We deliver parcels from neighbourhood depots and want to replace van trips on the last few kilometres.
We need a four-wheel driverless parcel vehicle with side lockers, from which customers collect their own parcels.

1. Volume: 300 vehicles a year.
2. Payload: 100 kg, in at least 20 separately locked compartments. At least half must take a parcel 280 mm wide, 380 mm deep and 80 mm high. At least one on each side must take 280 x 380 x 500 mm, standing.
3. Overall size: at most 2.2 m long, 1.1 m wide and 2.0 m high. Empty mass: at most 350 kg.
4. Speed: up to 20 km/h, and limited there. Fully loaded, it climbs 7 % continuously and stays parked on 15 % with all power lost.
5. Fully loaded, it stops from 20 km/h within 8 m on a dry, level road.
6. It turns round between kerbs 6 m apart. Ground clearance is at least 100 mm, loaded.
7. Our longest round takes 6.2 hours on one charge. The permit class allows 48 V nominal and 2.5 kW of rated drive power. Depot chargers give 54.6 V, 20 A. Two people must also be able to exchange the battery without tools.
8. It uses our stock wheels: 3.50B x 13, offset 25 mm, four holes on a 100 mm circle with 60 degree seats, 54.1 mm centre bore, 120/50-13 tyres.
9. It senses obstacles all round. People in front, behind and on the right can stop it by hand, at 0.6 to 1.2 m height. Touching something with its front also stops it.
10. Lockers stay locked when power fails. Staff can then open them with a key.
11. It works outdoors all year, in rain and on wet roads. Outer panels damaged in a knock can be exchanged.

**Design reasoning**

**What the hill, the kerb and the parcel ask**

I size for the brief's limits: 350 kg empty plus 100 kg, so 450 kg or 4,415 N. With 1.5 % rolling resistance:

- Climbing 7 %: 4,415 × 0.085 = 375 N, or 84 N m at 225 mm tyre radius.
- Holding 15 %: about 655 N, without power.
- Stopping at 0.3 g: 1,324 N. With 0.2 s of delay, 20 km/h takes 1.11 + 5.24 = 6.35 m.

**Where the weight and the eyes go**

The wheelbase is 1,090 mm. A 1,200 mm locker box stands behind a nose that holds the computer. The battery and power units lie low between the axles.

| Choice | Taken | Rejected | Why |
|---|---|---|---|
| Drive | One motor on a rigid rear axle, 12:1 | Two direct hub motors | Each would need 42 N m continuously, against 8 N m from the geared motor, and a fail-safe brake of its own |
| Front axle | Double wishbones | Rigid beam | At wheel height, a beam would meet the frame's spines, 200 to 240 mm up |
| Battery | Drawer between the axles | In the nose | The pack weighs 38 kg and would be lifted to about 630 mm instead of 250 |
| Main lidar | On the nose | Middle of the locker roof | The roof's front edge would hide the road for nearly 8 m ahead |

The lidar's choice has a price. Its window is 1,693 mm up, and the roof's rear edge hides the ground for about 13 m behind the tail. A rear camera, two side cameras and four rear ultrasonic sensors must cover that.

**Twenty-four doors on six pins**

Each side has three columns, 390 mm wide. The outer two have four small doors over a large one; the middle has a medium door over a tall one. That makes 24 lockers, 16 of them small. Openings are 325 mm wide. A small one is 96 mm high, of which the door stay takes 3; a tall one is 579 mm. The depth is about 418 mm.

Each column hangs on one 6 mm stainless pin, which is drawn out through the roof to change a door. The front column is hinged at its rear edge, so no door swings against the nose. Stays stop the doors at 100 degrees.

Latches hold without power. Two key-locked handles at the rear each pull three rods down 13 mm, which frees the twelve latches of one side.

**One motor that also holds the hill**

The 2.5 kW motor gives 8 N m. Through 12:1 that is 92 N m at the wheels after losses, against 84 needed. At 20 km/h it turns at 2,830 rpm. A spring-applied brake of 16 N m on its shaft gives 16 × 12 / 0.225 = 853 N, against 655 needed.

The axle swings on one spherical bearing, with a lateral rod and two coil-over dampers. The payload compresses its 45 N/mm springs by about 9 mm, out of 34 mm of bump travel.

**Steering while standing still**

The rack moves ±44 mm and turns the inner wheel about 36 degrees and the outer one 28. The outer tyre's circle is about 5.0 m.

With the front brakes released, twisting a tyre under 1 kN takes roughly 0.8 × 1,000 × 0.042 = 34 N m. At full lock the inner wheel's effective lever falls to 44 mm, so the rack needs 34/0.044 + 34/0.091 = 1,150 N. It is rated at 1,300 N. With the front brakes on, the wheels scrub round their 70 mm kingpin offset, and the need passes the rack's 2,000 N peak. The software must therefore release the service brake first, while the motor's brake holds the vehicle.

The front hubs carry the stock wheels on a 54 mm spigot. The tyre's middle plane falls between the two taper roller bearings, so both share the load.

**Stopping on the front wheels**

If the front discs do all the work, each needs 1,324 × 0.225 / 2 = 149 N m. With a 30 mm piston, pads acting about 75 mm out and friction of 0.35, that takes 4.0 MPa, or about 810 N on the 16 mm master cylinder. The electric cylinder gives 2,000 N. A 10 bar limiter keeps the rear wheels from locking first, up to a grip of 0.7.

The pistons sit 75 mm from the disc's centre, so that the front ones, 15 mm in radius, press wholly within its 90 mm radius. At 86 mm they would overhang the rim by 11 mm, and the pads could tilt. Knuckles and caliper plates are notched to clear the calipers' cylinders.

Three stop buttons and a pressure switch in the hollow bumper go to a safety controller. It cuts traction torque and applies the service brake at once. Steering, contactors and spring brake drop 3 s later, when the vehicle is at rest.

**A frame for 300 a year**

Sawn 40 × 40 tube needs only drilling and welding jigs. Its wall is 2 mm, but 3 mm in the two rails, which are of S355. The rear springs load each rail 305 mm behind a box bolt, where the sleeve's hole leaves a section modulus of about 3,200 mm³. Loaded at rest, each spring is compressed by 21 mm and gives 945 N: 945 × 305 / 3,200 = 90 MPa. At full bump with empty lockers, when no payload on the rear bolt relieves the rail, 2,070 N gives 197 MPa, against the steel's 355. A 2 mm rail of S235 would see 263 MPa there, above its 235, and could bend for good.

Fatigue at the sleeves' welds is still open, as the stronger steel doesn't help there. This section is to be strain-gauged on a laden round and, as damper force and end stop add to the spring's, on an empty one over kerbs, and the welds checked for the stress ranges found.

| Pieces | Material | Process and what it asks |
|---|---|---|
| Frame tubes | S235; rails S355 | Sawn, drilled, welded, powder-coated; vents for draining and wax |
| Wishbones, knuckles | S355 | Laser-cut plate; ball joint seats bored, knuckles folded before drilling |
| Hubs; stub axles | C45; 42CrMo4 | Turned |
| Brake discs | Stainless 420 | Laser-cut, hardened, ground |
| Skirts, nose sides, mask, brow, fascia | ABS, 3 mm | Vacuum-formed, trimmed, painted; drafted sides, large radii |
| Bumper | HDPE, 4 mm | Rotational moulding, which gives the closed hollow |
| Locker box, doors | 5052-H32, 1.2 and 1.5 mm | Laser-cut, folded, riveted; doors and outer skins powder-coated |
| Wheel dishes; covers | ASA; ABS | Injection-moulded, 1,200 of each a year |

Bought parts include the transaxle, steering gear, dampers, calipers, actuators, latches, stays, battery, controllers, sensors and lamps.

**Leads that move and leads that don't**

Nineteen leads come down from the nose through one grommet. Each latch has its own lead, rising in an aluminium conduit. The front brake hoses arch ahead of the wishbones, with slack for steering and springs.

The long supply leads alone can't feed the current pulses of the step-down modules. Both circuit boards are therefore to carry a 10 µF, 50 V ceramic capacitor right at the module's input; it isn't in the model yet.

**Building it and getting back in**

Weld and coat the frame; hang the front suspension and fit the steering; build the rear axle aside and bolt it in. Then come brakes, electrics, lower panels and nose. The locker box is riveted and wired aside, then bolted on six rubber pads. Skirts and wheels come last.

Each skirt comes off with six screws from below. The right nose side comes off with four from outside and opens the way to the computer. The battery drawer slides out 500 mm once two keys are turned. The pack then lifts off its pegs; each of two people carries 19 kg.

**Check against the brief**

| Need | Verdict |
|---|---|
| 1. 300 a year | The processes suit it; assembly time, tooling and cost are still to be worked out |
| 2. Lockers | Met: 24 against 20 asked, of which 16 small, 93 mm clear for 80, and one tall on each side, 576 for 500. Payload: to be tested |
| 3. Size | Met: 1,976 × 1,000 × 1,731 mm, of 2,200 × 1,100 × 2,000 |
| 3. Mass | To be tested: estimated at 313 to 343 kg, of which the 3 mm rails take 4 kg more than 2 mm ones would, and the 130 Ah pack 9 kg more than one of 80 Ah; at the upper figure, 7 kg are left |
| 4. Speed, hill, parking | Parking met: 853 N against 655. Speed: the traction controller's limit is still to be set, at 2,830 rpm. Hill not yet shown: 92 N m against 84 rests on assumed losses, so a long laden climb must prove torque and motor temperature. By calculation, at 413 kg laden, about 8.6 % and over 21 % |
| 5. Stop in 8 m | To be tested; 6.4 m calculated |
| 6. Turning | Met: about 5.0 m, of 6 |
| 6. Clearance | To be measured, laden: 122 mm at the bulkheads, less about 4 mm of spring travel, leaves 18 mm above the limit for the tyres' squash |
| 7. 6.2 hours | To be tested: aged to 80 %, and with a fifth of that lost to frost, the 130 Ah pack gives 6.24 × 0.8 × 0.8 = 3.99 kWh, and 3.99 kWh / 615 W = 6.5 h. With 80 Ah, 3.84 kWh would last just 6.2 h, new and warm. The frame leaves only 2 mm above the case, so its 338 cells of 5 Ah, 21 × 70 mm, stand in two layers. A test round in winter must confirm the draw and the allowance for frost. A full charge takes about 7 h at 20 A |
| 7. Permit, charging, exchange | Met: 48 V, 2.5 kW; charging socket behind the hatch; drawer opened by key |
| 8. Wheels | Met: four studs on 100 mm, 60 degree nuts, 54 mm spigot in the 54.1 mm bore |
| 9. Hand stops | Met: about 680 mm up in front, 920 behind, 1,050 on the right, within 600 to 1,200 |
| 9. Sensing, contact stop | To be tested; at the sides, the roof's edge hides the ground from the main lidar for 1,530 × 450 / 163 = 4.2 m, which the side cameras must cover |
| 10. Locking | Met: latches hold unpowered; each keyed handle frees twelve |
| 11. Weather | To be tested in rain. Skirts, nose panels, bumper and doors can be exchanged; the locker box's roof and end walls are riveted and bonded, and have to be drilled and cut off. That part stays open: roof and rear wall need screwed-on outer skins, unless the buyer agrees to a workshop repair |

Trade-offs I accept, and what is still to be settled:

- The left side has no stop button.
- There is no ABS and no anti-roll bar, and the software must slow the vehicle in tight bends. The safe speed for each steering angle is open, and must be worked out from the measured centre of gravity before release.
- The front discs run 0.2 mm from the pads while the stack scatters by an estimated ±0.37 mm; the floating calipers must slide to take this up.
- The front pistons' edge lies right at the disc's rim; the brake tests must settle whether the pads wear evenly.
- The rear stop's well takes about 40 mm from one large locker.

The model that follows draws both circuit boards bare. I won't release it before the strain gauges have settled the welds of the rails' sleeves.

design.py (build123d, millimetres) builds the pieces and their assembly, and ends with product, the parts list, where each made piece names the folder of its shop programs. Its other words: bodies: what moves as one, the first standing still; joins: how the copies of a body hold; joints: a tree, each at 0 in the pose drawn; stops: copies that meet at the end of a range; loops: pins that close a linkage; couples: gears, screws, belts and cables; followers: pushed along until they touch; rolls: how it runs on the floor; springs: their two ends; cables: drawn only; order: each copy with the way it comes from, and how far; show: about six seconds of the product at work; along: threaded on before the wire is fixed; carries: the load of its use; yearly: how many are made in a year; spec: the ratings, loads, sizes and flows of such a product; drives: what moves each axis; tools: tool points with their payload. Part 1 of 6:

FILE: design.py
"""Driverless parcel vehicle with 24 side lockers. It faces -x; x = 0 lies midway between the axles."""

import functools
import math
from collections import defaultdict, namedtuple

from build123d import *


# ---------------------------------------------------------------- main sizes
AXLE_X = 545  # half the wheelbase
TYRE_R = 225
TRACK_Y = 380  # half the track
SIDE_Y = 450  # half the width
WAIST_Z = 605  # where nose and locker box stand on the chassis
BOX_X0, BOX_X1, BOX_TOP = -290, 910, 1530

# ---------------------------------------------------------------- outer panels
WALL = 3  # vacuum-formed panels
DRAFT = 3
SEAM = 3
SKIRT_DEEP, SKIRT_EDGE_R = 46, 9
SKIRT_TOP, SKIRT_REAR_X, SILL_Z, CHIN_Z, TAIL_Z = WAIST_Z - SEAM, 906, 195, 305, 230
SKIRT_FRONT = [(-898, SKIRT_TOP), (-992, 385), (-965, CHIN_Z)]
ARCHES, ARCH_R = [(-540, 225), (555, 238)], 278
FLARE_H, FLARE_R0, FLARE_R1 = 6, 300, 335  # raised lip round each arch
CHEEK_SLOPE = 25  # the front lip runs on straight to the chin, as a crease
MARKER_AT, MARKER_L, MARKER_H = (-797, 540), 62, 36
REFLECTOR_AT, REFLECTOR_W, REFLECTOR_H = (884, 484), 16, 72
PORT_W, PORT_H, PORT_Z = 378, 224, 353  # battery opening in the right skirt

NOSE_REAR_X, NOSE_SIDE_TOP, NOSE_SIDE_DEEP, NOSE_EDGE_R = BOX_X0 - 5, 1521, 24, 7
LEAN, NOSE_FOOT_X, BROW_Z = 7, -897, 1254  # the front leans back from its foot up to the brow
BROW_LINE = [(-795, BROW_Z), (-630, 1383), (-405, 1471)]  # seam between brow and nose side
LAMP_LINE = [(-780, 668), (-692, WAIST_Z)]  # wrap-round lamp at the foot of the nose side
LAMP_SINK = 6
HATCH_X0, HATCH_X1, HATCH_Z0, HATCH_Z1 = -525, -341, 852, 1124
POD_X, POD_W, POD_Z0, POD_Z1, POD_DEEP = -389, 78, 1287, 1579, 50

MASK_H, MASK_DEEP, MASK_BOW_R, MASK_EDGE_R = 650, 46, 3600, 13
MASK_BAY_W, MASK_BAY_Y0, MASK_BAY_Y1, MASK_BAY_FLOOR = 740, 150, 600, 8  # recess behind the dark face
FACE_W, FACE_Y0, FACE_Y1, FACE_R = 846, 108, 700, 45
TAPE_W, TAPE_T, TAPE_IN = 12, 1.1, (12, 5, 17)  # from the sides and the foot of the face, and from the top of the mask

BROW_ROWS = [(-900, 1292, 1304), (-800, 1366, 1391), (-715, 1424, 1464), (-640, 1467, 1527), (-575, 1496, 1574), (-535, 1508, 1586),
             (-405, 1526, 1586), (-375, 1527, 1568), (-340, 1528, 1536), (-310, 1528, 1531), (-240, 1528, 1531)]  # x, shoulder, crown
BROW_SHOULDER_R, BROW_FRONT_R, BROW_LIP_Z, HUMP_Y0, HUMP_Y1 = 42, 16, 1296, 110, 330
CROWN_Z, LIDAR_X, PEDESTAL_D, PEDESTAL_H, LIDAR_D, LIDAR_H, SHADE_D = 1584, -466, 130, 74, 110, 66, 196

FASCIA_Y, FASCIA_RIM_X, FASCIA_EDGE_R = SIDE_Y - SKIRT_DEEP - 2, -885, 12
FASCIA_LINE = [(-912, SKIRT_TOP), (-1002, 385), (-976, CHIN_Z)]
SNOUT_X, SNOUT_W, SNOUT_H, SNOUT_Z = -1000, 420, 122, 516  # housing of the low lidar
SNOUT_WINDOW_W, SNOUT_WINDOW_H = 300, 70
STRIP_Z, STRIP_Y = 212, 440  # rubber strip at the tail
STRIP = [(0, -16), (26, -16), (30, -12), (30, 2), (16, 16), (0, 16)]
STRIP_HOLLOW = [(4, -12), (24, -12), (26, -10), (26, 0), (14, 12), (4, 12)]

BUMPER_X, BUMPER_BACK_X, BUMPER_END_X, BUMPER_Z0, BUMPER_Z1 = -1043, -960, -832, 150, CHIN_Z - SEAM
BUMPER_BOW, BUMPER_CORNER_R, BUMPER_LEG, BUMPER_EDGE_R, BUMPER_WALL, BUMPER_DRAFT = 22, 75, 56, 20, 4, 1.5
BUMPER_LIP, BUMPER_LIP_R, BUMPER_LIP_TOP, BUMPER_PARTING = 5, 10, 180, 168  # the lip round its foot stands out so far

# ---------------------------------------------------------------- frame of welded square tube
TUBE, TUBE_WALL, RAIL_WALL, PLATE, VENT_D, DRAIN_D = 40, 2, 3, 8, 5, 8
RAIL_Y, RAIL_Z, LOW_Z = 300, 575, 220
RAIL_X0, RAIL_X1, BAY_X, BEAM_Y, SPINE_Y = -880, 903, 205, 400, 60
RAIL_TOP, RAIL_BOTTOM, LOW_TOP, LOW_BOTTOM = RAIL_Z + TUBE / 2, RAIL_Z - TUBE / 2, LOW_Z + TUBE / 2, LOW_Z - TUBE / 2
FRONT_X, TAIL_X, BAY_HALF, RAIL_INSIDE = RAIL_X0 + TUBE / 2, RAIL_X1 - TUBE / 2, BAY_X - TUBE / 2, RAIL_Y - TUBE / 2
BUMPER_BEAM_X, BUMPER_BEAM_Y, SILL_YS = -938.5, 365, (-RAIL_Y, -70, RAIL_Y)
BULKHEAD_X, BULKHEAD_T = 77, 5  # half the gap between the two, thickness
BULKHEAD = [(135, 122), (135, 170), (105, 215), (105, 285), (158, 305), (158, 350), (205, 420), (205, 520), (RAIL_INSIDE, RAIL_BOTTOM, 0), (RAIL_INSIDE, RAIL_TOP, 0)]
BULKHEAD_WINDOW, ACCESS_D = (125, 385, 555), 24  # half width, bottom, top
GUSSET_L, GUSSET_T, GUSSET_LAP, GUSSET_TOE = 130, 4, 28, 12  # beside each lower pivot, lapped on its spine
EYE_W, FITTING_PLAY = 40, 0.4  # what goes into a welded gap is narrower by so much, until its bolt draws the gap shut
CLEVIS_GAP, CLEVIS_T, CLEVIS_W, CLEVIS_EYE = EYE_W + FITTING_PLAY, 4, 32, 27.5
PAD_D, PAD_T, SLEEVE_WALL = 44, 8, 2.5  # rubber under nose and box; sleeves round their bolts

# ---------------------------------------------------------------- front suspension and steering
KINGPIN_Y, LOWER_PIVOT, UPPER_PIVOT = 310, (112, 146), (132, 324)  # y, z
ARM_T, ARM_ROOT, ARM_TIP_R = 10, 70, 30
SPOT_D, SPOT_DEEP = 46, 1  # brings the rolled plate to the thickness that the ball joint's circlip needs
PIVOT_TUBE_D, BUSH_D, SLEEVE_D, BUSH_L, BUSH_FLANGE = 25, 18, 16, 17, 24
SLEEVE_PLAY = 0.1  # ground off the sleeve, which runs in the pressed bushes
SLEEVE_HALF = BULKHEAD_X - FITTING_PLAY / 2
PIVOT_TUBE_HALF = SLEEVE_HALF - 1.25
BALL_D, BALL_SOCKET_D, BALL_RISE, STUD_HOLE = 20, 35, 28, 12
CIRCLIP_GROOVE, CIRCLIP_T, CIRCLIP_B, CIRCLIP_LUG, CIRCLIP_GAP = 33, 1.5, 3.9, 5.6, 5  # DIN 471, 35 x 1.5
WEB_Y, KNUCKLE_R, KNUCKLE_W, EAR_R = 30, 15, 60, 18  # the web's inner face lies WEB_Y outside the kingpin
STEERING_ARM, STEERING_INSET, STEERING_ROOT_R = 90, 15, 16
RACK_X, RACK_Y, RACK_STROKE, RACK_D = -433, 135, 44, 22
RACK_Z = UPPER_PIVOT[1] - BALL_RISE - PLATE / 2
TIE_Z = RACK_Z - PLATE / 2 - BALL_RISE
RACK_HOUSING, PINION_D, WORM_WHEEL_D, WORM_D, WORM_Z, WORM_RATIO = 55, 12.6, 60, 16, 52, 18
RACK_SCREWS = [(-45, -38), (45, -38), (-50, 50)]  # y, z from the rack's middle
TIE_ROD_D, TIE_ROD_L, TIE_ROD_THREAD = 19, 100, 24
DAMPER_FOOT_Y, TOWER_Y, FRONT_DAMPER, FRONT_STROKE = 235, 175, 280, (26, 12)  # bump and droop, from the empty vehicle's height
DAMPER_FOOT_Z = LOWER_PIVOT[1] + ARM_T / 2 + CLEVIS_EYE
DAMPER_TOP_Z = DAMPER_FOOT_Z + math.sqrt(FRONT_DAMPER**2 - (DAMPER_FOOT_Y - TOWER_Y) ** 2)
SPRING_D, SPRING_FOOT, SPRING_HEAD = 68, 58, 38  # its seats lie so far from the eyes

# ---------------------------------------------------------------- rear axle
AXLE_TUBE, AXLE_WALL, CASE_Y, FLANGE_W, FLANGE_PITCH = 50, 3, 55, 100, 76
GEAR_LEAN, COUNTER_AT, MOTOR_AT, FINAL_RATIO, FIRST_RATIO = 40, 88, 160, 4, 3
MOTOR_D, MOTOR_L, MOTOR_BRAKE_D, MOTOR_BRAKE_L = 150, 160, 130, 48
CASE_SPIGOT_D, CASE_SPIGOT_L, O_RING_D, O_RING_CORD = 42, 6, 50, 2
HOUSING_D, HOUSING_L, RETAINER_PCD = 84, 34, 68
SHAFT_D, SEAL_D, SEAL_OD, SEAL_W = 25, 30, 47, 7
SHAFT_THREAD_L, AXLE_WASHER_T, HUB_WASHER_T = 26, 4, 3  # the washers under the rear and the front hub nuts
KEY_W, KEY_H, KEY_L, KEY_DEEP, HUB_KEYWAY = 8, 7, 32, 4, 3.3  # DIN 6885
TRAIL_X, TRAIL_ANGLE, BLOCK_L, BLOCK_W, BLOCK_H, BLOCK_BOLTS = 318, 50, 60, 25, 92, 32
PIVOT_REACH, PIVOT_NOSE_R, PIVOT_BEARING_D = TRAIL_X - BAY_X - TUBE / 2 - CLEVIS_EYE, 22, 32
PIVOT_SHOULDER_D, BORE_GROOVE, BORE_CLIP = 27, (33.7, 1.3), (1.2, 3.2, 4.4)  # DIN 472, 32 x 1.2: diameter and width; thickness, width and lug
REAR_DAMPER_Y, REAR_DAMPER, REAR_STROKE = 250, 250, (34, 11)  # the full load takes 9 of the bump
ROD_ARM_L, ROD_ARM_Y, LATERAL_D, LATERAL_L, LATERAL_THREAD = 170, 260, 22, 350, 36
ROD_END_BORE, ROD_END_BALL, ROD_END_W, ROD_END_EYE, ROD_END_HEAD, ROD_END_L = 16, 28.6, 21, 15, 42, 66  # DIN ISO 12240-4, M16

# ---------------------------------------------------------------- hubs and brakes; z runs outward from the carrier's face
CARRIER_Y = KINGPIN_Y + WEB_Y + PLATE
DISC_D, DISC_T, DISC_Z, DISC_BORE, DISC_PCD = 180, 4, 8, 52, 66
HUB_D, HUB_FLANGE_D, HUB_FLANGE_T, HUB_FACE, SPIGOT_D, SPIGOT_H, STUD_PCD, STUD_D = 80, 126, 8, 57, 54, 10, 100, 12.5
WHEEL_THREAD, NUT_FLATS, NUT_H, NUT_SEAT = (12, 1.5), 19, 16, (14, 21)  # a car's wheel nut on a 60 degree seat, 4 x PCD 100
HUB_BACK = DISC_Z + DISC_T
AXLE_BEARING = (25, 52, 15, 33.6)  # 6205: bore, outside, width, inner ring
HUB_BEARING, CONE_W, CUP_W, RACE_D, RACE_ANGLE = (20, 47, 15.25), 14, 12, 42, 13  # 30204: bore, outside, width
CALIPER_TAB, CALIPER_LUGS, PISTON_X, CYLINDER_D, PARKING_ARM, SHEATH_STOP = (62, 32), [(-52, -22), (-52, 22)], -75, 34, 45, 44
BRAKE_AT, BRAKE_BRACKET, BRAKE_STROKE, PARKING_STROKE = (-845, 295), (56, 84, 6), 25, 30  # x, z; width, half span, thickness
PUSH_ROD_L, LINK_BALL_Z, LINK_D, FREE_PLAY, PISTON = 35, 57, 8, 1, (4, 22, 50)  # the piston's back, the floor of its cup, its face
FRONT_OUTLETS, REAR_OUTLET, MASTER_END, VALVE_L = (72, 90), 45, 96, 45  # along the master cylinder
HOSE_ARCH, HOSE_ELBOW, HOSE_LEAN = (-734, 150, 490), 40, 56  # a front hose's x and y on the frame, and its top; its fitting's reach; it leans ahead of the bulkhead

# ---------------------------------------------------------------- wheels; z runs outward from the tyre's middle
TYRE_W, BEAD_R, RIM_LIP_R, RIM_W = 120, 165, 180, 89  # 120/50-13 on a 3.5 x 13 rim
RIM_FACE, RIM_T, RIM_WALL, RIM_HUMP, RIM_VENTS = CARRIER_Y + HUB_FACE - TRACK_Y, 10, 3, (26, 34, 1.5), (8, 112, 30)  # from, to, height; count, radius, size
SPOKES, SPOKE_R, SPOKE_T, SPOKE_SWIRL, SPOKE_TIP_Z = 16, 166, 3, -0.235, 53  # swirl: degrees a mm
SPOKE_EDGES = [(28, 3.5, 3.5), (70, 3.5, 3.5), (110, 3.5, 4), (138, 5, 7), (154, 5, 9)]  # radius, and the width on each side of the middle line
CAP_R, CAP_TOP, CAP_T, SPOKE_ROOT_Z, WHEEL_CLOCK = 32.5, 65, 2.5, 61, 12
PEG_R, PEG_D, PEG_L, PEG_SLOT = 146, 3, 4, (5.6, 3.6)  # the slot's length and width
DISH_R, DISH_T, FINGERS, FINGER_W, FINGER_T, BARB = 168, 2.5, 8, 12, 2, 1.4
BARB_PRESS = 0.3  # the hump's flank holds each finger bent so far, which draws the dish onto the rim
SHUT_OFF = 3.5  # lean of the sides of fingers and notches, where the mould's halves shut on each other

# ---------------------------------------------------------------- battery bay and electrics
BAY_WALL_T, BAY_WALL_Y0, BAY_WALL_Y1, BAY_WALL_TOP = 4, -90, 432, 430
SLIDE_Z, SLIDE_Y, SLIDE_L, SLIDE_T, SLIDE_SCREWS = 330, 400, 450, 13.1, (30, 200, 390)  # a slide takes a gap of 12.7 to 13.5; screws: from its outer end
DRAWER_TRAVEL = 500  # brings the pack's plug out past skirt and box
DRAWER_Y0, DRAWER_Z, DRAWER_H, BATTERY, PLUG_Z = -20, 246, 114, (312, 400, 205), 312
LOCK_AT, CAM_Y, CAM_T, LOCK_D, LOCK_FLATS, GRIP_Z = (166, 380), 418, 4, 19, 16, 420
PACK_PEGS, PACK_PEG_D, PACK_PEG_L, KEEPER_GAP = [(-110, 50), (110, 300)], 12, 20, 2
SHEET, EAR, EAR_T, PORT_PITCH, PORT_ROWS, TERMINAL_FUSE_H = 2, 14, 3, 18, 28, 24  # trays and brackets; the ears and sockets of the electric units
CLAMP_Y, CLAMP_EAR = -137, 3  # of the looms that run to the tail
POWER_TRAY, FRONT_TRAY = (-178, 178, -396, -25), (-800, -650, -135, 135)
STONE_GUARD, POST_SCREWS = (-BEAM_Y, -210, LOW_TOP + 1, RAIL_BOTTOM - 5), (LOW_TOP + 25, RAIL_BOTTOM - 25)
FLOOR_GROMMET, GROMMETS = (-370, 0), {6: 4, 10: 7, 14: 10, 20: 15, 52: 44}  # their bores, by hole
LOCK_BOARD, CONTROL_BOARD, BOARD_INSET = (200, 110), (150, 90), 5
LOCK_PLUGS = {s: [*[((k - 6) * 13, s * 48) for k in range(12)], (81, s * 48)] for s in (-1, 1)}  # twelve latches a side; then bus and screen
CONTROL_PLUGS = {name: ((k - 2.5) * 20, y) for y, names in (
    (-37, ("computer", "left lamps", "tail lamps", "safety", "traction bus", "supply")),
    (37, ("fan", "right lamps", "front sonars", "rear sonars", "front bus", "locks"))) for k, name in enumerate(names)}
Enclosure = namedtuple("Enclosure", "length width board glands")
LOCK_BOX, CONTROL_BOX = Enclosure(260, 200, LOCK_BOARD, (-75, -25, 25, 75)), Enclosure(190, 150, CONTROL_BOARD, (-40, 0, 40))
CASE_H, CASE_FEET, BOSS_H, GLAND_DOWN = 56, 5, 6, 39

# ---------------------------------------------------------------- nose
NOSE_TUBE, HOOP_Y, HOOP_R, HOOP_BACK, HOOP_KNEE, HOOP_SLOPE, HOOP_TOP, HOOP_REAR_X = 25, 350, 75, 15.5, 668, 40, 1472.5, -318
NOSE_FLOOR_Z, NOSE_FRONT_X, NOSE_BOLTS = RAIL_TOP + PAD_T + NOSE_TUBE / 2, -880, (-820, -590, -360)
RUNNER_VENT = 4  # tube sizes from a runner's front end, clear of the first sleeve and its pad
GASKET_T, GASKET_SQUEEZE, BOND_LINE, LIDAR_SPACER_D = 2.5, 0.5, 0.16, 10
BROW_BRACKETS, BROW_PAD = {"Front": (-720, 35, 63), "Rear": (LIDAR_X, 8.5, 41.5)}, (30, 3)  # x on the hoop, the brow's slope, reach; width, thickness
SATELLITE_Y, NOSE_SEAL, BROW_SEAL = 230, (440, 12, 7), (-780, -412, 5.5)  # half width, width, thickness; from, to, height over the seam
HAT_X, HAT_Y, HAT_T, PEDESTAL_PCD, LIDAR_PCD, SHADE_PCD, SHADE_T = 55, 65, 3, 110, 64, 50, 3
SHELF, BUFFER_H, FAN_AT, FAN_PITCH = (-760, -410, -200, 250), 15, (-815, -150), 71.5
FLOOR_X, FLOOR_Y, WING_Y, WING_SCREWS, WING_GROMMET_Y = (NOSE_FRONT_X - 10, NOSE_REAR_X), 334, (314, 419.5), (-845, -600, -355), 395
MASK_SEAL = (12, 24)  # square; the top of its lowest run
MASK_SCREWS, MASK_SPACER, HEADLAMP_AT, HEADLAMP_D = (200, 375, 550), 8, (300, 58), 56
BEZEL_D, BEZEL_H, BEZEL_HOLE, BEZEL_SCREWS, BALL_SUNK, HEADLAMP_DIP = 80, 7, 60, 35, 5, 1
DISPLAY, DISPLAY_Y, CAMERA_AT, LAMP_STRIP_X = (480, 200, 20), 330, (150, 530), -825
DISPLAY_SCREWS, DISPLAY_EAR, DISPLAY_LAP = (258, 70), 5, 12
CAMERA_TILT, CAMERA_BACK, LENS_HOLE = LEAN + 10, -22, 26  # the front cameras look 10 degrees down, from behind the mask
BRACKET_W, SIDE_BRACKETS = 40, {"rear": (720, 1230), "front": (140, 605)}
POD_WALL, POD_R, POD_SCREWS, POD_CAMERA_Z, POD_CABLE_Z = 2.5, 24, (1325, 1445), 1548, 1475
WELL_DEEP, WELL_LIP, PANEL_HOLE, PANEL_FLATS = 100, 20, 22.3, 20
SWITCHES = {"Main switch": (-26, 65), "Reset button": (26, 65), "Service socket": (0, 0), "Charge socket": (0, -65)}
SWITCH_PLATE, SWITCH_SCREWS, ARM_HOLE = (73, 118), (65, 110), (57, 102)  # half width and half height
PUSH_LATCH, PLUNGER_X, PLUNGER_STROKE, STRIKE_T = (20, 54, 34), -13, (1.8, 14), 1.5  # pushed in to free it, and thrown out
FASCIA_FLANGE, FASCIA_SCREWS = (570, 425, 30), (18, 55)  # top, foot, width; from the rail's end
HANGER_Y, SILL_HANGER_X, ARCH_HANGER_X = (285, 385), 140, 150  # to each side of the middle, and of each axle
LINER_X, LINER_Y, LINER_LEG, LINER_FOLD = 225, (288, 402), 170, 80
SONAR_D, SONAR_HOLE, FRONT_SONARS, FRONT_SONAR_Z, REAR_SONARS, REAR_SONAR_Z = 20, 24, (110, 300), 252, (120, 360), 300
TAIL_LAMP_AT, REAR_CAMERA_Z, BUMPER_BOLTS = (185, 470), 420, (130, 330)
FRONT_STOP_Y, SIDE_STOP_AT, REAR_STOP_AT = 62, (-560, 1050), (-120, 920)  # up the mask; x, z on the right side; y, z
STOP_D, STOP_HOLE, STOP_DEEP, STOP_SUNK, STOP_FLANGE, STOP_SCREWS = 70, 71, 56, 25, (60, 40, 3), 50  # the well of a stop button

# ---------------------------------------------------------------- lockers
COLUMN, ROW, FLOOR_TOP, LOCKER_TOP = 390, 126, 644.5, 1505.5
BOX_MID, BOX_L = (BOX_X0 + BOX_X1) / 2, BOX_X1 - BOX_X0
LINES = [(k - 1.5) * COLUMN for k in range(4)]  # between the columns, from the box's middle
OUTER_DECKS = [FLOOR_TOP, *[LOCKER_TOP - k * ROW for k in (4, 3, 2, 1, 0)]]
DECKS = [OUTER_DECKS, [FLOOR_TOP, LOCKER_TOP - 2 * ROW, LOCKER_TOP], OUTER_DECKS]
DOOR_GAP, DOOR_LIFT, DOOR_SEAM = 3.9, 1, 4  # beside a door, under it, and from door to door
SKIN_T, THIN_T, LIP, RIVET_IN = 1.5, 1.2, 20, 12  # outer and inner sheet, their flanges, rivets from the corner
DOOR_W = COLUMN - THIN_T - 2 * DOOR_GAP
PIN_D, PIN_IN, DOOR_DEEP, HINGE_LIP, FRAME_BACK = 6, 10, 20, 14, 27
DOOR_BUSH_BORE = 6.4  # it closes when the bush is pressed into a coated door
PIN_X, FRAME_Y = THIN_T / 2 + DOOR_GAP + PIN_IN, SIDE_Y - FRAME_BACK
DOOR_OPENS, STAY_FOOT, STAY_L, STAY_Y, STAY_Z, STAY_T = 100, (115, 1), 225, 28, 15, 2  # from the hinge pin and the locker's floor
HATCH_OPENS = 2 * math.degrees(math.atan((PIN_IN + DOOR_GAP) / PIN_IN))  # until its face meets the nose side
OVERTRAVEL = 0.5  # a door can be pushed so far past its catch
SEAL_IN, SEAL_WIDE, SEAL_FOAM, SEAL_SQUEEZE = (24, 12, 3), 8, 4, 1.4  # from the hinge edge, the free edge, top and bottom
LATCH, LATCH_SCREWS, PAWL_AT, PAWL_L, PAWL_LIFT = (16, 62, 64), (52, 26), (32, 4.2), 26, 20
STRIKER = [(-22, -15, 3), (-5, -15, 3), (-5, -7), (18, -7), (18, 0), (10.5, 7), (8.7, 7), (8.7, 1), (2, 1), (2, 7), (-5, 7), (-5, 15, 3), (-22, 15, 3)]  # from the latch's mouth
STRIKER_T, STRIKER_RIVETS, PACKER_T = 1.5, (-14, 8.5), 5
STRIKER_WAY = (-13, -7.8)  # from the divider: well behind the door's edge, out of a blade's reach
FRAME_TABS, SHELF_LIP, SHELF_RIVETS, PLUG_D = [(715, 745), (1476, 1498)], 14, (90, 315), 10
BEARER_WALL, BOX_BOLTS, BEARER_HOLE = 3, (-260, 240, 740), (49, 631)  # from the divider, z
CONDUIT, CONDUIT_WALL, CONDUIT_ENDS, COLLAR = (15, 30), 1.5, (FLOOR_TOP - 4.5, BOX_TOP - 3), (16, 9)
CONDUIT_AT, CONDUIT_WINDOW, GUIDE_L = (12 + THIN_T / 2, FRAME_Y - LATCH[1] - 16), (9, -28, 10), 25  # the window's width, foot and top, from its latch's middle
PULL_D, PULL_Y, PULL_TRAVEL, PULL_PLAY, PULL_COLLAR, LEAD_Y, LEAD_WAY = 3, -7.5, 13, 1, (10, 5), 7, 9  # release rod and leads, from the conduit's middle
PAWL_TAIL, LATCH_SOCKET, PULL_SPRING, SHEATH_D = (-10.2, -8.2, 43, 3), (-9, -20), (8, 0.6, 38), 4  # two faces, length, half height; x, z; outside, wire, fitted
DIVIDER_FOOT, DIVIDER_RIVETS, RELEASE_AT, RELEASE_HOLE, HANDLE_L = 325, (120, 265), (200, 624), 22.5, 100
LOCK_BOX_X = 55
SCREEN, SCREEN_Z, SCREEN_SCREWS = (280, 190, 14), 1280, (133, 88)


# ================================================================ shapes that many pieces start from
UP = (Align.CENTER, Align.CENTER, Align.MIN)
DOWN = (Align.CENTER, Align.CENTER, Align.MAX)
X, Y, Z = Vector(1, 0, 0), Vector(0, 1, 0), Vector(0, 0, 1)
ORIGIN = Vector(0, 0, 0)
SIDES = {"left": -1, "right": 1}
BOTH = (-1, 1)
CUT, KEEP = Mode.SUBTRACT, Mode.INTERSECT


def tan(degrees):
    return math.tan(math.radians(degrees))


def sin(degrees):
    return math.sin(math.radians(degrees))


def cos(degrees):
    return math.cos(math.radians(degrees))


def polar(radius, degrees):
    return radius * cos(degrees), radius * sin(degrees)


def frame(origin, z=Z, x=None):
    """The place whose z and x point these ways."""
    z = Vector(z).normalized()
    return Plane(origin, x_dir=x or (X if abs(z.X) < 1e-6 else Z.cross(z)), z_dir=z).location


def spot(place, x, y, z):
    return (place * Pos(x, y, z)).position


def heading(place, way):
    return spot(place, *way) - place.position


def outline(points, radius=0):
    """A polygon with rounded corners; a third number on a point is that corner's own radius."""
    with BuildSketch(mode=Mode.PRIVATE) as sketch:
        Polygon(*[p[:2] for p in points], align=None)
        for p in points:
            if r := (p[2] if len(p) > 2 else radius):
                fillet(sketch.vertices().sort_by_distance((p[0], p[1], 0))[0], r)
    return sketch.sketch


def patch(u0, u1, v0, v1, radius=0):
    (u0, u1), (v0, v1) = sorted((u0, u1)), sorted((v0, v1))
    return outline([(u0, v0), (u1, v0), (u1, v1), (u0, v1)], radius)


def double_d(d, flats):
    """The hole that keeps a key lock's barrel from turning."""
    with BuildSketch(mode=Mode.PRIVATE) as hole:
        Circle(d / 2)
        Rectangle(2 * d, flats, mode=KEEP)
    return hole.sketch


def both_halves(points):
    """The right half of a symmetric outline, from bottom to top, and its mirror image."""
    return [*points, *[(-p[0], *p[1:]) for p in reversed(points)]]


def prism(axis, start, end, sketch):
    """The sketch, drawn in (y, z), (x, z) or (x, y), extruded along the third axis."""
    plane, way = {"x": (Plane.YZ.offset(start), X), "y": (Plane.XZ.offset(-start), Y), "z": (Plane.XY.offset(start), Z)}[axis]
    with BuildPart(mode=Mode.PRIVATE) as body:
        with BuildSketch(plane):
            add(sketch)
        extrude(amount=end - start, dir=way)
    return body.part


def block(x0, x1, y0, y1, z0, z1, radius=0):
    return prism("z", z0, z1, patch(x0, x1, y0, y1, radius))


def rod(start, way, d, length):
    return Solid.make_cylinder(d / 2, length, Plane(start, z_dir=way))


def turned(profile):
    """The (radius, z) profile revolved about z."""
    with BuildPart(mode=Mode.PRIVATE) as body:
        with BuildSketch(Plane.XZ):
            add(outline(profile))
        revolve(axis=Axis.Z)
    return body.part


def ring(bore, outside, z0, z1):
    return turned([(bore / 2, z0), (outside / 2, z0), (outside / 2, z1), (bore / 2, z1)])


def bent(axis, start, end, line, thick, radius=None):
    """Sheet whose middle follows the line, with an inner radius at every bend, from start to end along the axis."""
    line, radius, left, right = [Vector(*p) for p in line], radius or thick, [], []
    ways = [(b - a).normalized() for a, b in zip(line, line[1:])]
    for p, a, b in zip(line, [ways[0], *ways], [*ways, ways[-1]]):
        aside, turn = Z.cross(a + b) / (1 + a.dot(b)) * (thick / 2), a.cross(b).Z
        radii = (0, 0) if abs(turn) < 1e-6 else (radius, radius + thick) if turn > 0 else (radius + thick, radius)
        left.append(((p + aside).X, (p + aside).Y, radii[0]))
        right.append(((p - aside).X, (p - aside).Y, radii[1]))
    return prism(axis, start, end, outline(right + left[::-1]))


def flange(a, b, inward, rise, high, thick):
    """A flange folded along the outer corner a-b of a sheet whose flat ends two thicknesses short of that corner."""
    a, b, way = Vector(a), Vector(b), inward.cross(rise)
    line = [(2 * thick + 0.5, thick / 2), (thick / 2, thick / 2), (thick / 2, high)]
    return Plane(a if (b - a).dot(way) > 0 else b, x_dir=inward, z_dir=way).location * bent("z", 0, (b - a).length, line, thick)


def pan(length, width, thick, highs):
    """A sheet on z = 0, centred, with flanges of these heights on its -x, +x, -y and +y edges."""
    x, y = length / 2 - 2 * thick, width / 2 - 2 * thick
    with BuildPart(mode=Mode.PRIVATE) as body:
        Box(2 * x, 2 * y, thick, align=UP)
        for s, across, lengthwise in zip(BOTH, highs[:2], highs[2:]):
            add(flange((s * length / 2, -y, 0), (s * length / 2, y, 0), -s * X, Z, across, thick))
            add(flange((-x, s * width / 2, 0), (x, s * width / 2, 0), -s * Y, Z, lengthwise, thick))
    return body.part


def square_tube(size, wall, length, start=0, end=0):
    """Along x from 0; start and end are the mitres."""
    with BuildPart(mode=Mode.PRIVATE) as tube:
        with BuildSketch(Plane.YZ.offset(-size)):
            RectangleRounded(size, size, wall + 1)
            RectangleRounded(size - 2 * wall, size - 2 * wall, 1, mode=CUT)
        extrude(amount=length + 2 * size)
        add(prism("z", -size, size, outline([(-size * tan(start), -size), (length - size * tan(end), -size), (length + size * tan(end), size), (size * tan(start), size)])), mode=KEEP)
    return tube.part


def mirrored(part, about=Plane.XY):
    with BuildPart(mode=Mode.PRIVATE) as other:
        add(part)
        mirror(about=about, mode=Mode.REPLACE)
    return other.part


def with_flats(barrel, flats):
    """Two flats along all of the barrel that lies behind its panel."""
    with BuildPart(mode=Mode.PRIVATE) as body:
        add(barrel)
        for s in BOTH:
            add(block(-flats, flats, s * flats / 2, s * flats, barrel.bounding_box().min.Z, 0), mode=CUT)
    return body.part


def hexagon(flats, z0, z1):
    with BuildPart(mode=Mode.PRIVATE) as body:
        with BuildSketch(Plane.XY.offset(z0)):
            RegularPolygon(flats / 2, 6, major_radius=False)
        extrude(amount=z1 - z0)
    return body.part


# ================================================================ pieces, copies and fixing holes
PIECES, PLACES, BODIES, HOLES = {}, defaultdict(list), defaultdict(list, frame=[]), defaultdict(list)
JOINS, JOINTS, STOPS, LOOPS, COUPLES, SPRINGS, DRIVES, CABLES = ([] for _ in range(8))
Bore = namedtuple("Bore", "at way d depth kind")  # kind: "plain", "reamed", "tapped" or "blind" (tapped)
STEEL, STRONG_STEEL, ALUMINIUM = "mild steel S235", "structural steel S355", "aluminium 5052-H32"
BLACK, BLUE, PURPLE, ORANGE, TAN, WHITE = "#1c1c1e paint", "#3f9be6 paint", "#583494 paint", "#fbb35a paint", "#c79e86 paint", "#f2f0ee paint"
SMOKED = "#6b6a68 plastic"


def piece(name, entry):
    """Lists a piece, and gives it the holes of the screws, rivets and cables that pass through it."""

    def listed(make):
        @functools.cache
        @functools.wraps(make)
        def with_holes():
            with BuildPart(mode=Mode.PRIVATE) as part:
                add(make())
                for hole in HOLES[name]:
                    if hole.kind == "blind" and "folder" in entry:
                        core, deep = TAP_DRILL[hole.d] / 2, hole.depth + 3 * PITCH[hole.d]
                        shape = turned([(0, 0), (hole.d / 2, 0), (hole.d / 2, hole.depth), (core, hole.depth), (core, deep), (0, deep + core / tan(59))])
                        add(frame(hole.at, hole.way) * shape, mode=CUT)
                    else:
                        add(rod(hole.at, hole.way, hole.d, hole.depth), mode=CUT)
            return part.part

        PIECES[name] = entry
        with_holes.holes = HOLES[name]
        return with_holes

    return listed


def made(name, material, finish, **words):
    return piece(name, {"folder": name.lower().replace(" ", "_"), "material": material, "finish": finish, **words})


def bought(name, sold_as, finish, grams=None, **words):
    return piece(name, {"bought": sold_as, "finish": finish, **({"grams": grams} if grams else {}), **words})


def thread(male, d, start, end, pitch=None):
    return {"male": male, "d": d, "pitch": pitch or PITCH[d], "from": list(start), "to": list(end)}


def copy(name, place, body="frame"):
    PLACES[name].append(place)
    BODIES[body].append(f"{name}-{len(PLACES[name])}")
    return BODIES[body][-1]


def place_of(part):
    name, _, number = part.rpartition("-")
    return PLACES[name][int(number) - 1]


def on(part, x=0, y=0, z=0):
    return spot(place_of(part), x, y, z)


def drill(part, at, way, d, depth, kind="plain"):
    """A hole in the piece of that copy, placed in the vehicle's coordinates."""
    name, back = part.rpartition("-")[0], place_of(part).inverse()
    hole = Bore(spot(back, *at), heading(back, way), d, depth, kind)
    if not any((h.at + h.way * (h.depth / 2) - hole.at - hole.way * (depth / 2)).length < 0.01 for h in HOLES[name]):
        HOLES[name].append(hole)
        if kind != "plain" and "bought" in PIECES[name]:
            PIECES[name].setdefault("threads", []).append(thread(False, d, hole.at, hole.at + hole.way * depth))


def joint(name, kind, on, moves, at, axis, span=None, **words):
    JOINTS.append({"name": name, "type": kind, "on": on, "moves": moves, "at": list(at), "axis": list(axis), **({"range": span} if span else {}), **words})


def stop(name, value, *between):
    STOPS.append({"joint": name, "at": value, "between": list(between)})


def drive(name, by, rated, peak, speed, **words):
    DRIVES.append({"joint": name, "by": by, "rated": rated, "peak": peak, "speed": speed, **words})


class Steps(list):
    """The order of assembly; what is fitted belongs to body."""

    def __init__(self, body="frame", name=None):
        self.body, self.name = body, name

    def put(self, copies, way=None, travel=60, **words):
        self.append({"put": copies, **({"from": list(way), "travel": travel} if way else {}), **words})

    def fit(self, name, place, way=None, travel=60, body=None, words={}, **joins):
        part = copy(name, place, body or self.body)
        self.put([part], way, travel, **words)
        JOINS.extend([part, other, kind] for kind, others in joins.items() for other in ([others] if isinstance(others, str) else others))
        return part

    def aside(self, name, body=None):
        group = Steps(body or self.body, name)
        self.append({"group": name, "steps": group})
        return group

    def bring(self, group, way, travel=100, **words):
        self.put(["@" + group.name], way, travel, **words)

    def screws(self, head, d, length, seats, way, grip, through, into=None, blind=False, clinch=0, body=None, after=None):
        """Screws whose heads sit at seats, through grip mm of the named copies: into a thread, a clinch nut behind clinch mm of sheet, or a lock nut."""
        body, way, seats = body or self.body, Vector(way), [Vector(p) for p in seats]
        for seat in seats:
            for part in through:
                drill(part, seat - way * 0.5, way, CLEAR[d], grip + 1)
            if into and not clinch and not into.startswith(("Rivet nut", "Clinch nut", "Mask spacer")):
                drill(into, seat + way * grip, way, d, length - grip + (2 if blind else 1), "blind" if blind else "tapped")
        if clinch:
            self.clinch_nuts(d, [seat + way * grip for seat in seats], way, into, clinch)
        path = [list(-way * (length + 5)), *([list(after)] if after else [])]  # after: the rest of its way out of a tight place
        self.put([copy(standard(head, d, length), frame(p, -way), body) for p in seats], path=path)
        if not into:
            self.put([copy(standard("Lock nut", d), frame(p + way * grip, way), body) for p in seats], way, length - grip + 3)

    def clinch_nuts(self, d, seats, way, host, sheet):
        """Pressed into the far side of the sheet."""
        for seat in seats:
            drill(host, seat, way, CLINCH[d][0], sheet)
        nuts = [copy(standard("Clinch nut", d), frame(p + way * sheet, way), self.body) for p in seats]
        JOINS.extend([nut, host, "press"] for nut in nuts)
        self.put(nuts, way, 12)

    def rivets(self, seats, way, grip, through):
        for seat in seats:
            for part in through:
                drill(part, Vector(seat) - way * 0.5, way, RIVET_HOLE, grip + 1)
        self.put([copy(standard("Blind rivet", 4, round(grip, 1)), frame(p, -way), self.body) for p in seats], -way, 20)

    def rivet_nuts(self, d, seats, way, host):
        for seat in seats:
            drill(host, Vector(seat) - way * 0.5, way, RIVET_NUT[d][0], 6)
        nuts = [copy(standard("Rivet nut", d), frame(p, -way), self.body) for p in seats]
        JOINS.extend([nut, host, "crimp"] for nut in nuts)
        self.put(nuts, -way, 25)
        return nuts[0]

    def grommet(self, hole, at, out, wall, *hosts):
        for host in hosts:
            drill(host, Vector(at) + out * 0.5, -out, hole, wall + 1)
        self.fit(standard("Grommet", hole, wall), frame(at, out), out, wall + 8)


# ================================================================ standard fasteners
PITCH = {3: 0.5, 4: 0.7, 5: 0.8, 6: 1, 8: 1.25, 10: 1.5, 12: 1.75, 16: 2, 19: 1, 22: 1.5}
TAP_DRILL = {3: 2.5, 4: 3.3, 5: 4.2, 6: 5, 8: 6.8, 10: 8.5, 12: 10.2, 16: 14}
CLEAR = {3: 3.4, 4: 4.5, 5: 5.5, 6: 6.6, 8: 9, 10: 10.5, 12: 12.5}
CAP_HEAD = {6: (10, 5), 8: (13, 6), 10: (16, 8)}  # ISO 4762: head, key
BUTTON_HEAD = {3: (5.7, 1.65, 2), 4: (7.6, 2.2, 2.5), 5: (9.5, 2.75, 3), 6: (10.5, 3.3, 4)}  # ISO 7380: head, height, key
LOCK_NUT = {8: (13, 6.8, 9.2), 10: (16, 8.4, 11.4), 12: (18, 10.8, 14.4), 16: (24, 14.8, 19.6)}  # ISO 7040: flats, thread, height
THIN_NUT = {8: (13, 4), 12: (18, 6), 16: (24, 8)}  # ISO 4035
CLINCH = {4: (5.4, 7.9, 2), 5: (6.4, 8.7, 2)}  # shank, body, height
RIVET_NUT = {5: (7, 7, 0, 10), 8: (11, 16, 1.5, 19), 10: (13, 19, 2, 20)}  # hole, head, head's thickness, length
RIVET_HOLE, BOARD_T = 4.2, 1.6  # a 4 mm blind rivet still enters its hole after powder coating


def standard(kind, d, length=None):
    """Lists a standard fastener, and gives its name."""
    # Screws without a lock nut have a locking patch to DIN 267-28, which their standard names leave out
    size = f"M{d}x{length}" if length else f"M{d}"
    if kind == "Blind rivet":
        name, sold = f"Blind rivet grip {length}", f"ISO 15973 closed-end blind rivet 4 x {8 if length <= 3.5 else 9.5 if length <= 5 else 12.5}, as set"
        PIECES[name] = {"bought": sold, "material": "aluminium AlMg3.5", "finish": "aluminium", "grams": 0.6, "set": True}
    elif kind == "Grommet":
        name = f"Grommet {d}x{length:g}"
        PIECES[name] = {"bought": f"EPDM cable grommet, hole {d}, bore {GROMMETS[d]}, for a wall of {length:g}", "material": "rubber EPDM", "finish": "black rubber", "grams": d / 8}
    elif kind == "Rivet nut":
        name, (*_, thick, long) = f"{kind} {size}", RIVET_NUT[d]
        PIECES[name] = {"bought": f"rivet nut M{d}, {'flat head' if d > 5 else 'set flush'}, zinc-plated steel", "finish": "zinc steel", "grams": round(d**3 / 75, 1),
                        "threads": [thread(False, d, (0, 0, thick), (0, 0, -long))]}
    else:
        norm = {"Cap screw": "ISO4762", "Button screw": "ISO7380", "Lock nut": "ISO7040", "Thin nut": "ISO4035", "Clinch nut": "CLINCH"}[kind]
        name = f"{kind} {size}"
        PIECES[name] = {"bought": f"{norm} {size}"}
    return name


def shank(d, length):
    tip = min(0.12 * d, 0.6)
    return [(0, -length), (d / 2 - tip, -length), (d / 2, tip - length), (d / 2, 0)]


@functools.cache
def make_cap_screw(d, length):
    head, key = CAP_HEAD[d]
    with BuildPart() as screw:
        add(turned([*shank(d, length), (head / 2, 0), (head / 2, 0.9 * d), (0.45 * head, d), (0, d)]))
        add(hexagon(key, 0.45 * d, d), mode=CUT)
    return screw.part


@functools.cache
def make_button_screw(d, length):
    head, high, key = BUTTON_HEAD[d]
    with BuildPart() as screw:
        add(turned([*shank(d, length), (head / 2, 0), (head / 2, 0.15 * high), (0.42 * head, 0.55 * high), (0.65 * key, high), (0, high)]))
        add(hexagon(key, 0.4 * high, high), mode=CUT)
    return screw.part


@functools.cache
def make_lock_nut(d):
    flats, tapped, high = LOCK_NUT[d]
    with BuildPart() as nut:
        add(hexagon(flats, 0, tapped))
        add(turned([(0, tapped), (0.47 * flats, tapped), (0.4 * flats, high), (0, high)]))
        Hole(d / 2)
    return nut.part


@functools.cache
def make_thin_nut(d):
    with BuildPart() as nut:
        add(hexagon(THIN_NUT[d][0], 0, THIN_NUT[d][1]))
        Hole(d / 2)
    return nut.part


@functools.cache
def make_clinch_nut(d):
    neck, body, high = CLINCH[d]
    return turned([(d / 2, -0.9), (neck / 2, -0.9), (neck / 2, 0), (body / 2, 0), (body / 2, high), (d / 2, high)])


@functools.cache
def make_rivet_nut(d):
    # Drawn without the fold that setting raises behind the wall, and threaded from end to end
    hole, head, thick, long = RIVET_NUT[d]
    flat_head = [(head / 2, 0), (head / 2, thick)] if thick else []
    return turned([(d / 2, -long), (hole / 2, -long), (hole / 2, 0), *flat_head, (d / 2, thick)])


@functools.cache
def make_grommet(hole, sheet):
    bore, r, lip = GROMMETS[hole] / 2, hole / 2, hole / 2 + max(1.5, hole / 10)
    return turned([(bore, -sheet - 2.5), (r - 0.3, -sheet - 2.5), (r + 0.6, -sheet - 0.5), (r + 0.6, -sheet), (r, -sheet), (r, 0), (lip, 0), (lip, 2), (bore, 2)])


@functools.cache
def make_blind_rivet(grip):
    return turned([(0, -grip - 4), (2.1, -grip - 4), (2.9, -grip - 1.5), (2.9, -grip), (2, -grip), (2, 0), (4.2, 0), (4.2, 0.6), (1.6, 1.7), (0, 1.7)])


# ================================================================ outer panels
# Each *_body is a panel's solid form, drawn along +z from its rim at z = 0. With inset = WALL it is the
# room inside, which is also the forming tool; under carries it on below the rim.
def drafted(sketch, deep, inset, under, draft=DRAFT):
    with BuildPart() as solid:
        with BuildSketch(Plane.XY.offset(-under)):
            add(sketch)
            if inset or under:
                offset(amount=under * tan(draft) - inset, kind=Kind.INTERSECTION)
        extrude(amount=deep + under - inset, taper=draft)
    return solid.part


def tray_body(sketch, deep, edge_r, inset=0, under=0, draft=DRAFT):
    with BuildPart() as body:
        add(drafted(sketch, deep, inset, under, draft))
        fillet(body.edges().group_by(Axis.Z)[-1], edge_r - inset)
    return body.part


def shell_of(body):
    with BuildPart() as shell:
        add(body())
        add(body(WALL, 5), mode=CUT)
    return shell.part


@functools.cache
def skirt_body(inset=0, under=0):
    with BuildSketch() as side:
        add(outline([*SKIRT_FRONT[:1], (*SKIRT_FRONT[1], 70), SKIRT_FRONT[2], (ARCHES[0][0], CHIN_Z), (ARCHES[0][0], SILL_Z), (ARCHES[1][0], SILL_Z),
                     (ARCHES[1][0], TAIL_Z), (SKIRT_REAR_X, TAIL_Z), (SKIRT_REAR_X, SKIRT_TOP)]))
        with Locations(*ARCHES):
            Circle(ARCH_R, mode=CUT)
        fillet([v for v in side.vertices() if not (v.X < SKIRT_FRONT[0][0] - 1 and CHIN_Z + 1 < v.Y)], 14)
    flat = SKIRT_DEEP - FLARE_H - inset
    with BuildPart() as face:
        with Locations((0, 200, flat)):
            Box(3200, 1400, 200, align=DOWN)
        ramp = FLARE_R1 - FLARE_R0
        foot = FLARE_R1 - inset * FLARE_H / ramp / 2
        with BuildSketch(Plane.XY.offset(flat)):
            with Locations(Pos(*ARCHES[0]) * Rot(0, 0, CHEEK_SLOPE) * Pos(-FLARE_R0, 0)):
                SlotCenterToCenter(2 * FLARE_R0, 2 * foot)
            with Locations(ARCHES[1]):
                Circle(foot)
        extrude(amount=FLARE_H, taper=math.degrees(math.atan(ramp / FLARE_H)))
        fillet([e for w in face.faces().filter_by(Plane.XY).sort_by(Axis.Z)[1].inner_wires() for e in w.edges()], 60 + inset)
        fillet(face.edges().group_by(Axis.Z)[-1], 60 - inset)
    with BuildPart() as body:
        add(drafted(side.sketch, SKIRT_DEEP + 5, inset, under))
        add(face.part, mode=KEEP)
        top = [f for f in body.faces() if f.normal_at().Z > 0.9]
        fillet([e for e in body.edges() if sum(any(e.is_same(o) for o in f.edges()) for f in top) == 1], SKIRT_EDGE_R - inset)
    return body.part


@made("Left skirt", "ABS", BLUE)
def make_left_skirt():
    with BuildPart() as skirt:
        add(shell_of(skirt_body))
    return skirt.part


def battery_port():
    return patch(-PORT_W / 2, PORT_W / 2, PORT_Z - PORT_H / 2, PORT_Z + PORT_H / 2, 6)


@made("Right skirt", "ABS", BLUE)
def make_right_skirt():
    with BuildPart() as skirt:
        add(mirrored(shell_of(skirt_body)))
        add(prism("z", -SKIRT_DEEP, 0, battery_port()), mode=CUT)
    return skirt.part


def nose_front_x(z):
    return NOSE_FOOT_X + (z - WAIST_Z) * tan(LEAN)


@functools.cache
def nose_side_body(inset=0, under=0):
    with BuildSketch() as side:
        with BuildLine():
            Polyline(BROW_LINE[0], (nose_front_x(BROW_Z) + SEAM, BROW_Z), (nose_front_x(LAMP_LINE[0][1]) + SEAM, LAMP_LINE[0][1]), *LAMP_LINE,
                     (NOSE_REAR_X, WAIST_Z), (NOSE_REAR_X, NOSE_SIDE_TOP), (BROW_LINE[2][0], NOSE_SIDE_TOP), BROW_LINE[2])
            ThreePointArc(*BROW_LINE[::-1])
        make_face()
        fillet(side.vertices(), 11)
    return tray_body(side.sketch, NOSE_SIDE_DEEP, NOSE_EDGE_R, inset, under)


def hatch_opening():
    return patch(HATCH_X0 - DOOR_GAP, HATCH_X1 + DOOR_GAP, HATCH_Z0 - SEAM, HATCH_Z1 + SEAM, 4)


@made("Left nose side", "ABS", PURPLE)
def make_left_nose_side():
    with BuildPart() as panel:
        add(shell_of(nose_side_body))
        add(prism("z", 0, NOSE_SIDE_DEEP, hatch_opening()), mode=CUT)
    return panel.part


@made("Right nose side", "ABS", PURPLE)
def make_right_nose_side():
    return mirrored(shell_of(nose_side_body))


@functools.cache
def lamp_lens_body(inset=0, under=0):
    top = LAMP_LINE[0][1] - SEAM
    side = outline([(nose_front_x(WAIST_Z) + SEAM, WAIST_Z), (LAMP_LINE[1][0] - 5, WAIST_Z, 7), (LAMP_LINE[0][0] - 1, top), (nose_front_x(top) + SEAM, top)], 9)
    return tray_body(side, NOSE_SIDE_DEEP - LAMP_SINK, 5, inset, under)


@made("Left lamp lens", "PC", SMOKED)
def make_left_lamp_lens():
    return shell_of(lamp_lens_body)


@made("Right lamp lens", "PC", SMOKED)
def make_right_lamp_lens():
    return mirrored(shell_of(lamp_lens_body))


def bowed(deep):
    """All that lies behind the front's bow, which is deep high in the middle."""
    with BuildPart() as bow:
        with BuildSketch(Plane.XZ):
            with BuildLine():
                radius, half = MASK_BOW_R + deep - MASK_DEEP, SIDE_Y + 60
                edge = deep - radius + math.sqrt(radius**2 - half**2)
                ThreePointArc((-half, edge), (0, deep), (half, edge))
                Polyline((half, edge), (half, -800), (-half, -800), (-half, edge))
            make_face()
        extrude(amount=1200, both=True)
    return bow.part


def mask_outline():
    return patch(-SIDE_Y, SIDE_Y, 0, MASK_H, 18)

@functools.cache
def mask_body(inset=0, under=0):
    with BuildPart() as body:
        add(drafted(mask_outline(), MASK_DEEP + 5, inset, under))
        add(bowed(MASK_DEEP - inset), mode=KEEP)
        fillet(body.faces().sort_by(Axis.Z)[-1].edges(), MASK_EDGE_R - inset)
        with BuildSketch(Plane.XY.offset(MASK_BAY_FLOOR - inset)):
            with Locations((0, (MASK_BAY_Y0 + MASK_BAY_Y1) / 2)):
                grow = inset * tan(35)
                RectangleRounded(MASK_BAY_W + 2 * grow, MASK_BAY_Y1 - MASK_BAY_Y0 + 2 * grow, 30 + grow)
        extrude(amount=MASK_DEEP + 5, taper=-20, mode=CUT)
        fillet([e for f in body.faces().filter_by(GeomType.CYLINDER) for w in f.inner_wires() for e in w.edges()], 8 - inset)
        fillet(body.faces().filter_by(Plane.XY).sort_by(Axis.Z)[-1].edges(), 5 + inset)
    return body.part


def headlamp_openings():
    with BuildSketch(mode=Mode.PRIVATE) as openings:
        with Locations(*[(s * HEADLAMP_AT[0], HEADLAMP_AT[1]) for s in BOTH]):
            Circle(BEZEL_HOLE / 2)
    return openings.sketch


def display_window():
    x, y = (side / 2 - DISPLAY_LAP for side in DISPLAY[:2])
    return patch(-x, x, DISPLAY_Y - y, DISPLAY_Y + y, 5)


@made("Front mask", "ABS", WHITE)
def make_front_mask():
    with BuildPart() as mask:
        add(shell_of(mask_body))
        add(prism("z", 0, MASK_DEEP, headlamp_openings()), mode=CUT)
        add(prism("z", 0, MASK_DEEP, display_window()), mode=CUT)
    return mask.part


def face_outline():
    return patch(-FACE_W / 2, FACE_W / 2, FACE_Y0, FACE_Y1, FACE_R)


@made("Dark face", "PC", "#141619 plastic")
def make_dark_face():
    with BuildPart() as face:
        add(prism("z", 0, MASK_DEEP + 10, face_outline()))
        add(bowed(MASK_DEEP + WALL), mode=KEEP)
        add(bowed(MASK_DEEP), mode=CUT)
    return face.part


@bought("Face tape", "double-sided acrylic foam bonding tape 12 x 1.1, 2.6 m", "dark grey rubber", 25, material="foam")
def make_face_tape():
    half, low, high = FACE_W / 2 - TAPE_IN[0], FACE_Y0 + TAPE_IN[1], MASK_H - TAPE_IN[2]
    with BuildPart() as tape:
        with BuildSketch():
            add(patch(-half, half, low, high, FACE_R))
            offset(amount=-TAPE_W, mode=CUT)
        extrude(amount=MASK_DEEP + 10)
        add(Pos(0, 0, TAPE_T) * bowed(MASK_DEEP), mode=KEEP)
        add(bowed(MASK_DEEP), mode=CUT)
    return tape.part


MASK_PLACE = frame((NOSE_FOOT_X, 0, WAIST_Z + 5), (-cos(LEAN), 0, sin(LEAN)), -Y)


def smooth(rows, count):
    """Rows at even steps, on curves through the given ones that never overshoot them."""
    steps = [b[0] - a[0] for a, b in zip(rows, rows[1:])]
    rates = [[(v - u) / h for u, v in zip(a, b)] for a, b, h in zip(rows, rows[1:], steps)]
    slopes = [rates[0], *([2 * p * q / (p + q) if p * q > 0 else 0 for p, q in zip(a, b)] for a, b in zip(rates, rates[1:])), rates[-1]]
    for i in range(count):
        x = rows[0][0] + i * sum(steps) / (count - 1)
        k = min(sum(r[0] <= x for r in rows), len(steps)) - 1
        t, h = (x - rows[k][0]) / steps[k], steps[k]
        yield [(1 + 2 * t) * (1 - t) ** 2 * a + t * (1 - t) ** 2 * h * p + t * t * (3 - 2 * t) * b + t * t * (t - 1) * h * q
               for a, b, p, q in zip(rows[k], rows[k + 1], slopes[k], slopes[k + 1])]


@functools.cache
def brow_loft():
    """Rounded shoulders with a hump between them, lofted from front to rear."""
    r, low = BROW_SHOULDER_R, 300
    with BuildPart() as vault:
        for x, shoulder, crown in smooth(BROW_ROWS, 23):
            wall, middle = (SIDE_Y - 1, shoulder - r * (1 - sin(DRAFT))), (HUMP_Y0 + HUMP_Y1) / 2
            crest = (wall[0] - r * cos(DRAFT), shoulder)
            foot = (wall[0] + low * tan(DRAFT), wall[1] - low)
            with BuildSketch(Plane.YZ.offset(x)):
                with BuildLine():
                    for s in (-1, 1):
                        Line((s * foot[0], foot[1]), (s * wall[0], wall[1]))
                        TangentArc((s * crest[0], shoulder), (s * wall[0], wall[1]), tangent=(s, 0))
                        Bezier((s * crest[0], shoulder), (s * HUMP_Y1, shoulder), (s * middle, shoulder), (s * middle, crown), (s * (HUMP_Y0 + 50), crown), (s * HUMP_Y0, crown))
                    Line((-HUMP_Y0, crown), (HUMP_Y0, crown))
                    Line((-foot[0], foot[1]), foot)
                make_face()
        loft()
    return vault.part


@functools.cache
def brow_body(inset=0, under=0):
    with BuildPart() as body:
        add(brow_loft())
        if inset:
            offset(amount=-inset, kind=Kind.INTERSECTION)
        add(MASK_PLACE * bowed(MASK_DEEP + 2 * WALL + 2 - inset), mode=KEEP)
        split(bisect_by=Plane.XY.offset(BROW_Z - 60))
        front = body.faces().filter_by(GeomType.CYLINDER).sort_by(Axis.X)[0]
        fillet(front.edges().sort_by(Axis.Z)[1:], BROW_FRONT_R - inset)
        split(bisect_by=Plane.XY.offset(CROWN_Z - inset), keep=Keep.BOTTOM)  # the lidar's seat
    return body.part


def brow_side_trim():
    """What is routed off the brow from the sides."""
    (x0, z0), middle, (x1, z1) = [(x, z + SEAM) for x, z in BROW_LINE]
    with BuildSketch(mode=Mode.PRIVATE) as trim:
        with BuildLine():
            Polyline((x0 - 1, z0), (-1000, z0), (-1000, 900), (-200, 900), (-200, NOSE_SIDE_TOP + 1), (x1 - SEAM, NOSE_SIDE_TOP + 1), (x1 - SEAM, z1))
            ThreePointArc((x0 - 1, z0), middle, (x1 - SEAM, z1))
        make_face()
    return trim.sketch


def brow_front_trim():
    with BuildSketch(mode=Mode.PRIVATE) as trim:
        with BuildLine():
            ThreePointArc((-FACE_W / 2, BROW_Z), (0, BROW_LIP_Z), (FACE_W / 2, BROW_Z))
            Polyline((FACE_W / 2, BROW_Z), (FACE_W / 2, BROW_Z - 40), (-FACE_W / 2, BROW_Z - 40), (-FACE_W / 2, BROW_Z))
        make_face()
    return trim.sketch


@made("Brow", "ABS", ORANGE)
def make_brow():
    with BuildPart() as brow:
        add(brow_body())
        with Locations((NOSE_REAR_X, 0, BOX_TOP)):
            Box(1400, 1000, 1000, align=(Align.MAX, Align.CENTER, Align.CENTER), mode=KEEP)
        with BuildSketch(Plane.XZ):
            add(brow_side_trim())
        extrude(amount=2 * SIDE_Y, both=True, mode=CUT)
        add(brow_body(WALL), mode=CUT)
        with BuildSketch(Plane.YZ.offset(-1000)):
            add(brow_front_trim())
        extrude(amount=300, mode=CUT)
    return brow.part


@functools.cache
def fascia_body(inset=0, under=0):
    line = [(z, FASCIA_RIM_X - x) for x, z in FASCIA_LINE]
    (z0, d0), (z1, d1), (z2, d2) = line
    with BuildPart() as front:
        with BuildSketch(Plane.YZ):
            add(outline([(z0 + 40, d0 + 40 * (d0 - d1) / (z0 - z1)), (z1, d1, 80), (z2 - 40, d2 - 40 * (d1 - d2) / (z1 - z2)), (z2 - 40, -60), (z0 + 40, -60)]))
            if inset:
                offset(amount=-inset, kind=Kind.INTERSECTION)
        extrude(amount=SIDE_Y, both=True)
    with BuildPart() as body:
        add(drafted(outline([(-FASCIA_Y, z2), (FASCIA_Y, z2), (FASCIA_Y, z0), (-FASCIA_Y, z0)], 22), d1 + 5, inset, under))
        add(front.part, mode=KEEP)
        top = [f for f in body.faces() if f.normal_at().Z > 0.8]
        fillet([e for e in body.edges() if sum(any(e.is_same(o) for o in f.edges()) for f in top) == 1], FASCIA_EDGE_R - inset)
        snout = outline([(s * SNOUT_W / 2, SNOUT_Z + t * SNOUT_H / 2) for s, t in ((-1, -1), (1, -1), (1, 1), (-1, 1))], 30)
        add(tray_body(snout, FASCIA_RIM_X - SNOUT_X, 9, inset))
        fillet(body.faces().filter_by(GeomType.PLANE).filter_by(lambda f: f.inner_wires())[0].inner_wires()[0].edges(), 4 + inset)
    return body.part


def snout_window(lap=0):
    return patch(-SNOUT_WINDOW_W / 2 - lap, SNOUT_WINDOW_W / 2 + lap, SNOUT_Z - SNOUT_WINDOW_H / 2 - lap, SNOUT_Z + SNOUT_WINDOW_H / 2 + lap, 15 + lap)


@made("Fascia", "ABS", ORANGE)
def make_fascia():
    with BuildPart() as fascia:
        add(shell_of(fascia_body))
        add(prism("z", 0, 150, snout_window()), mode=CUT)
    return fascia.part
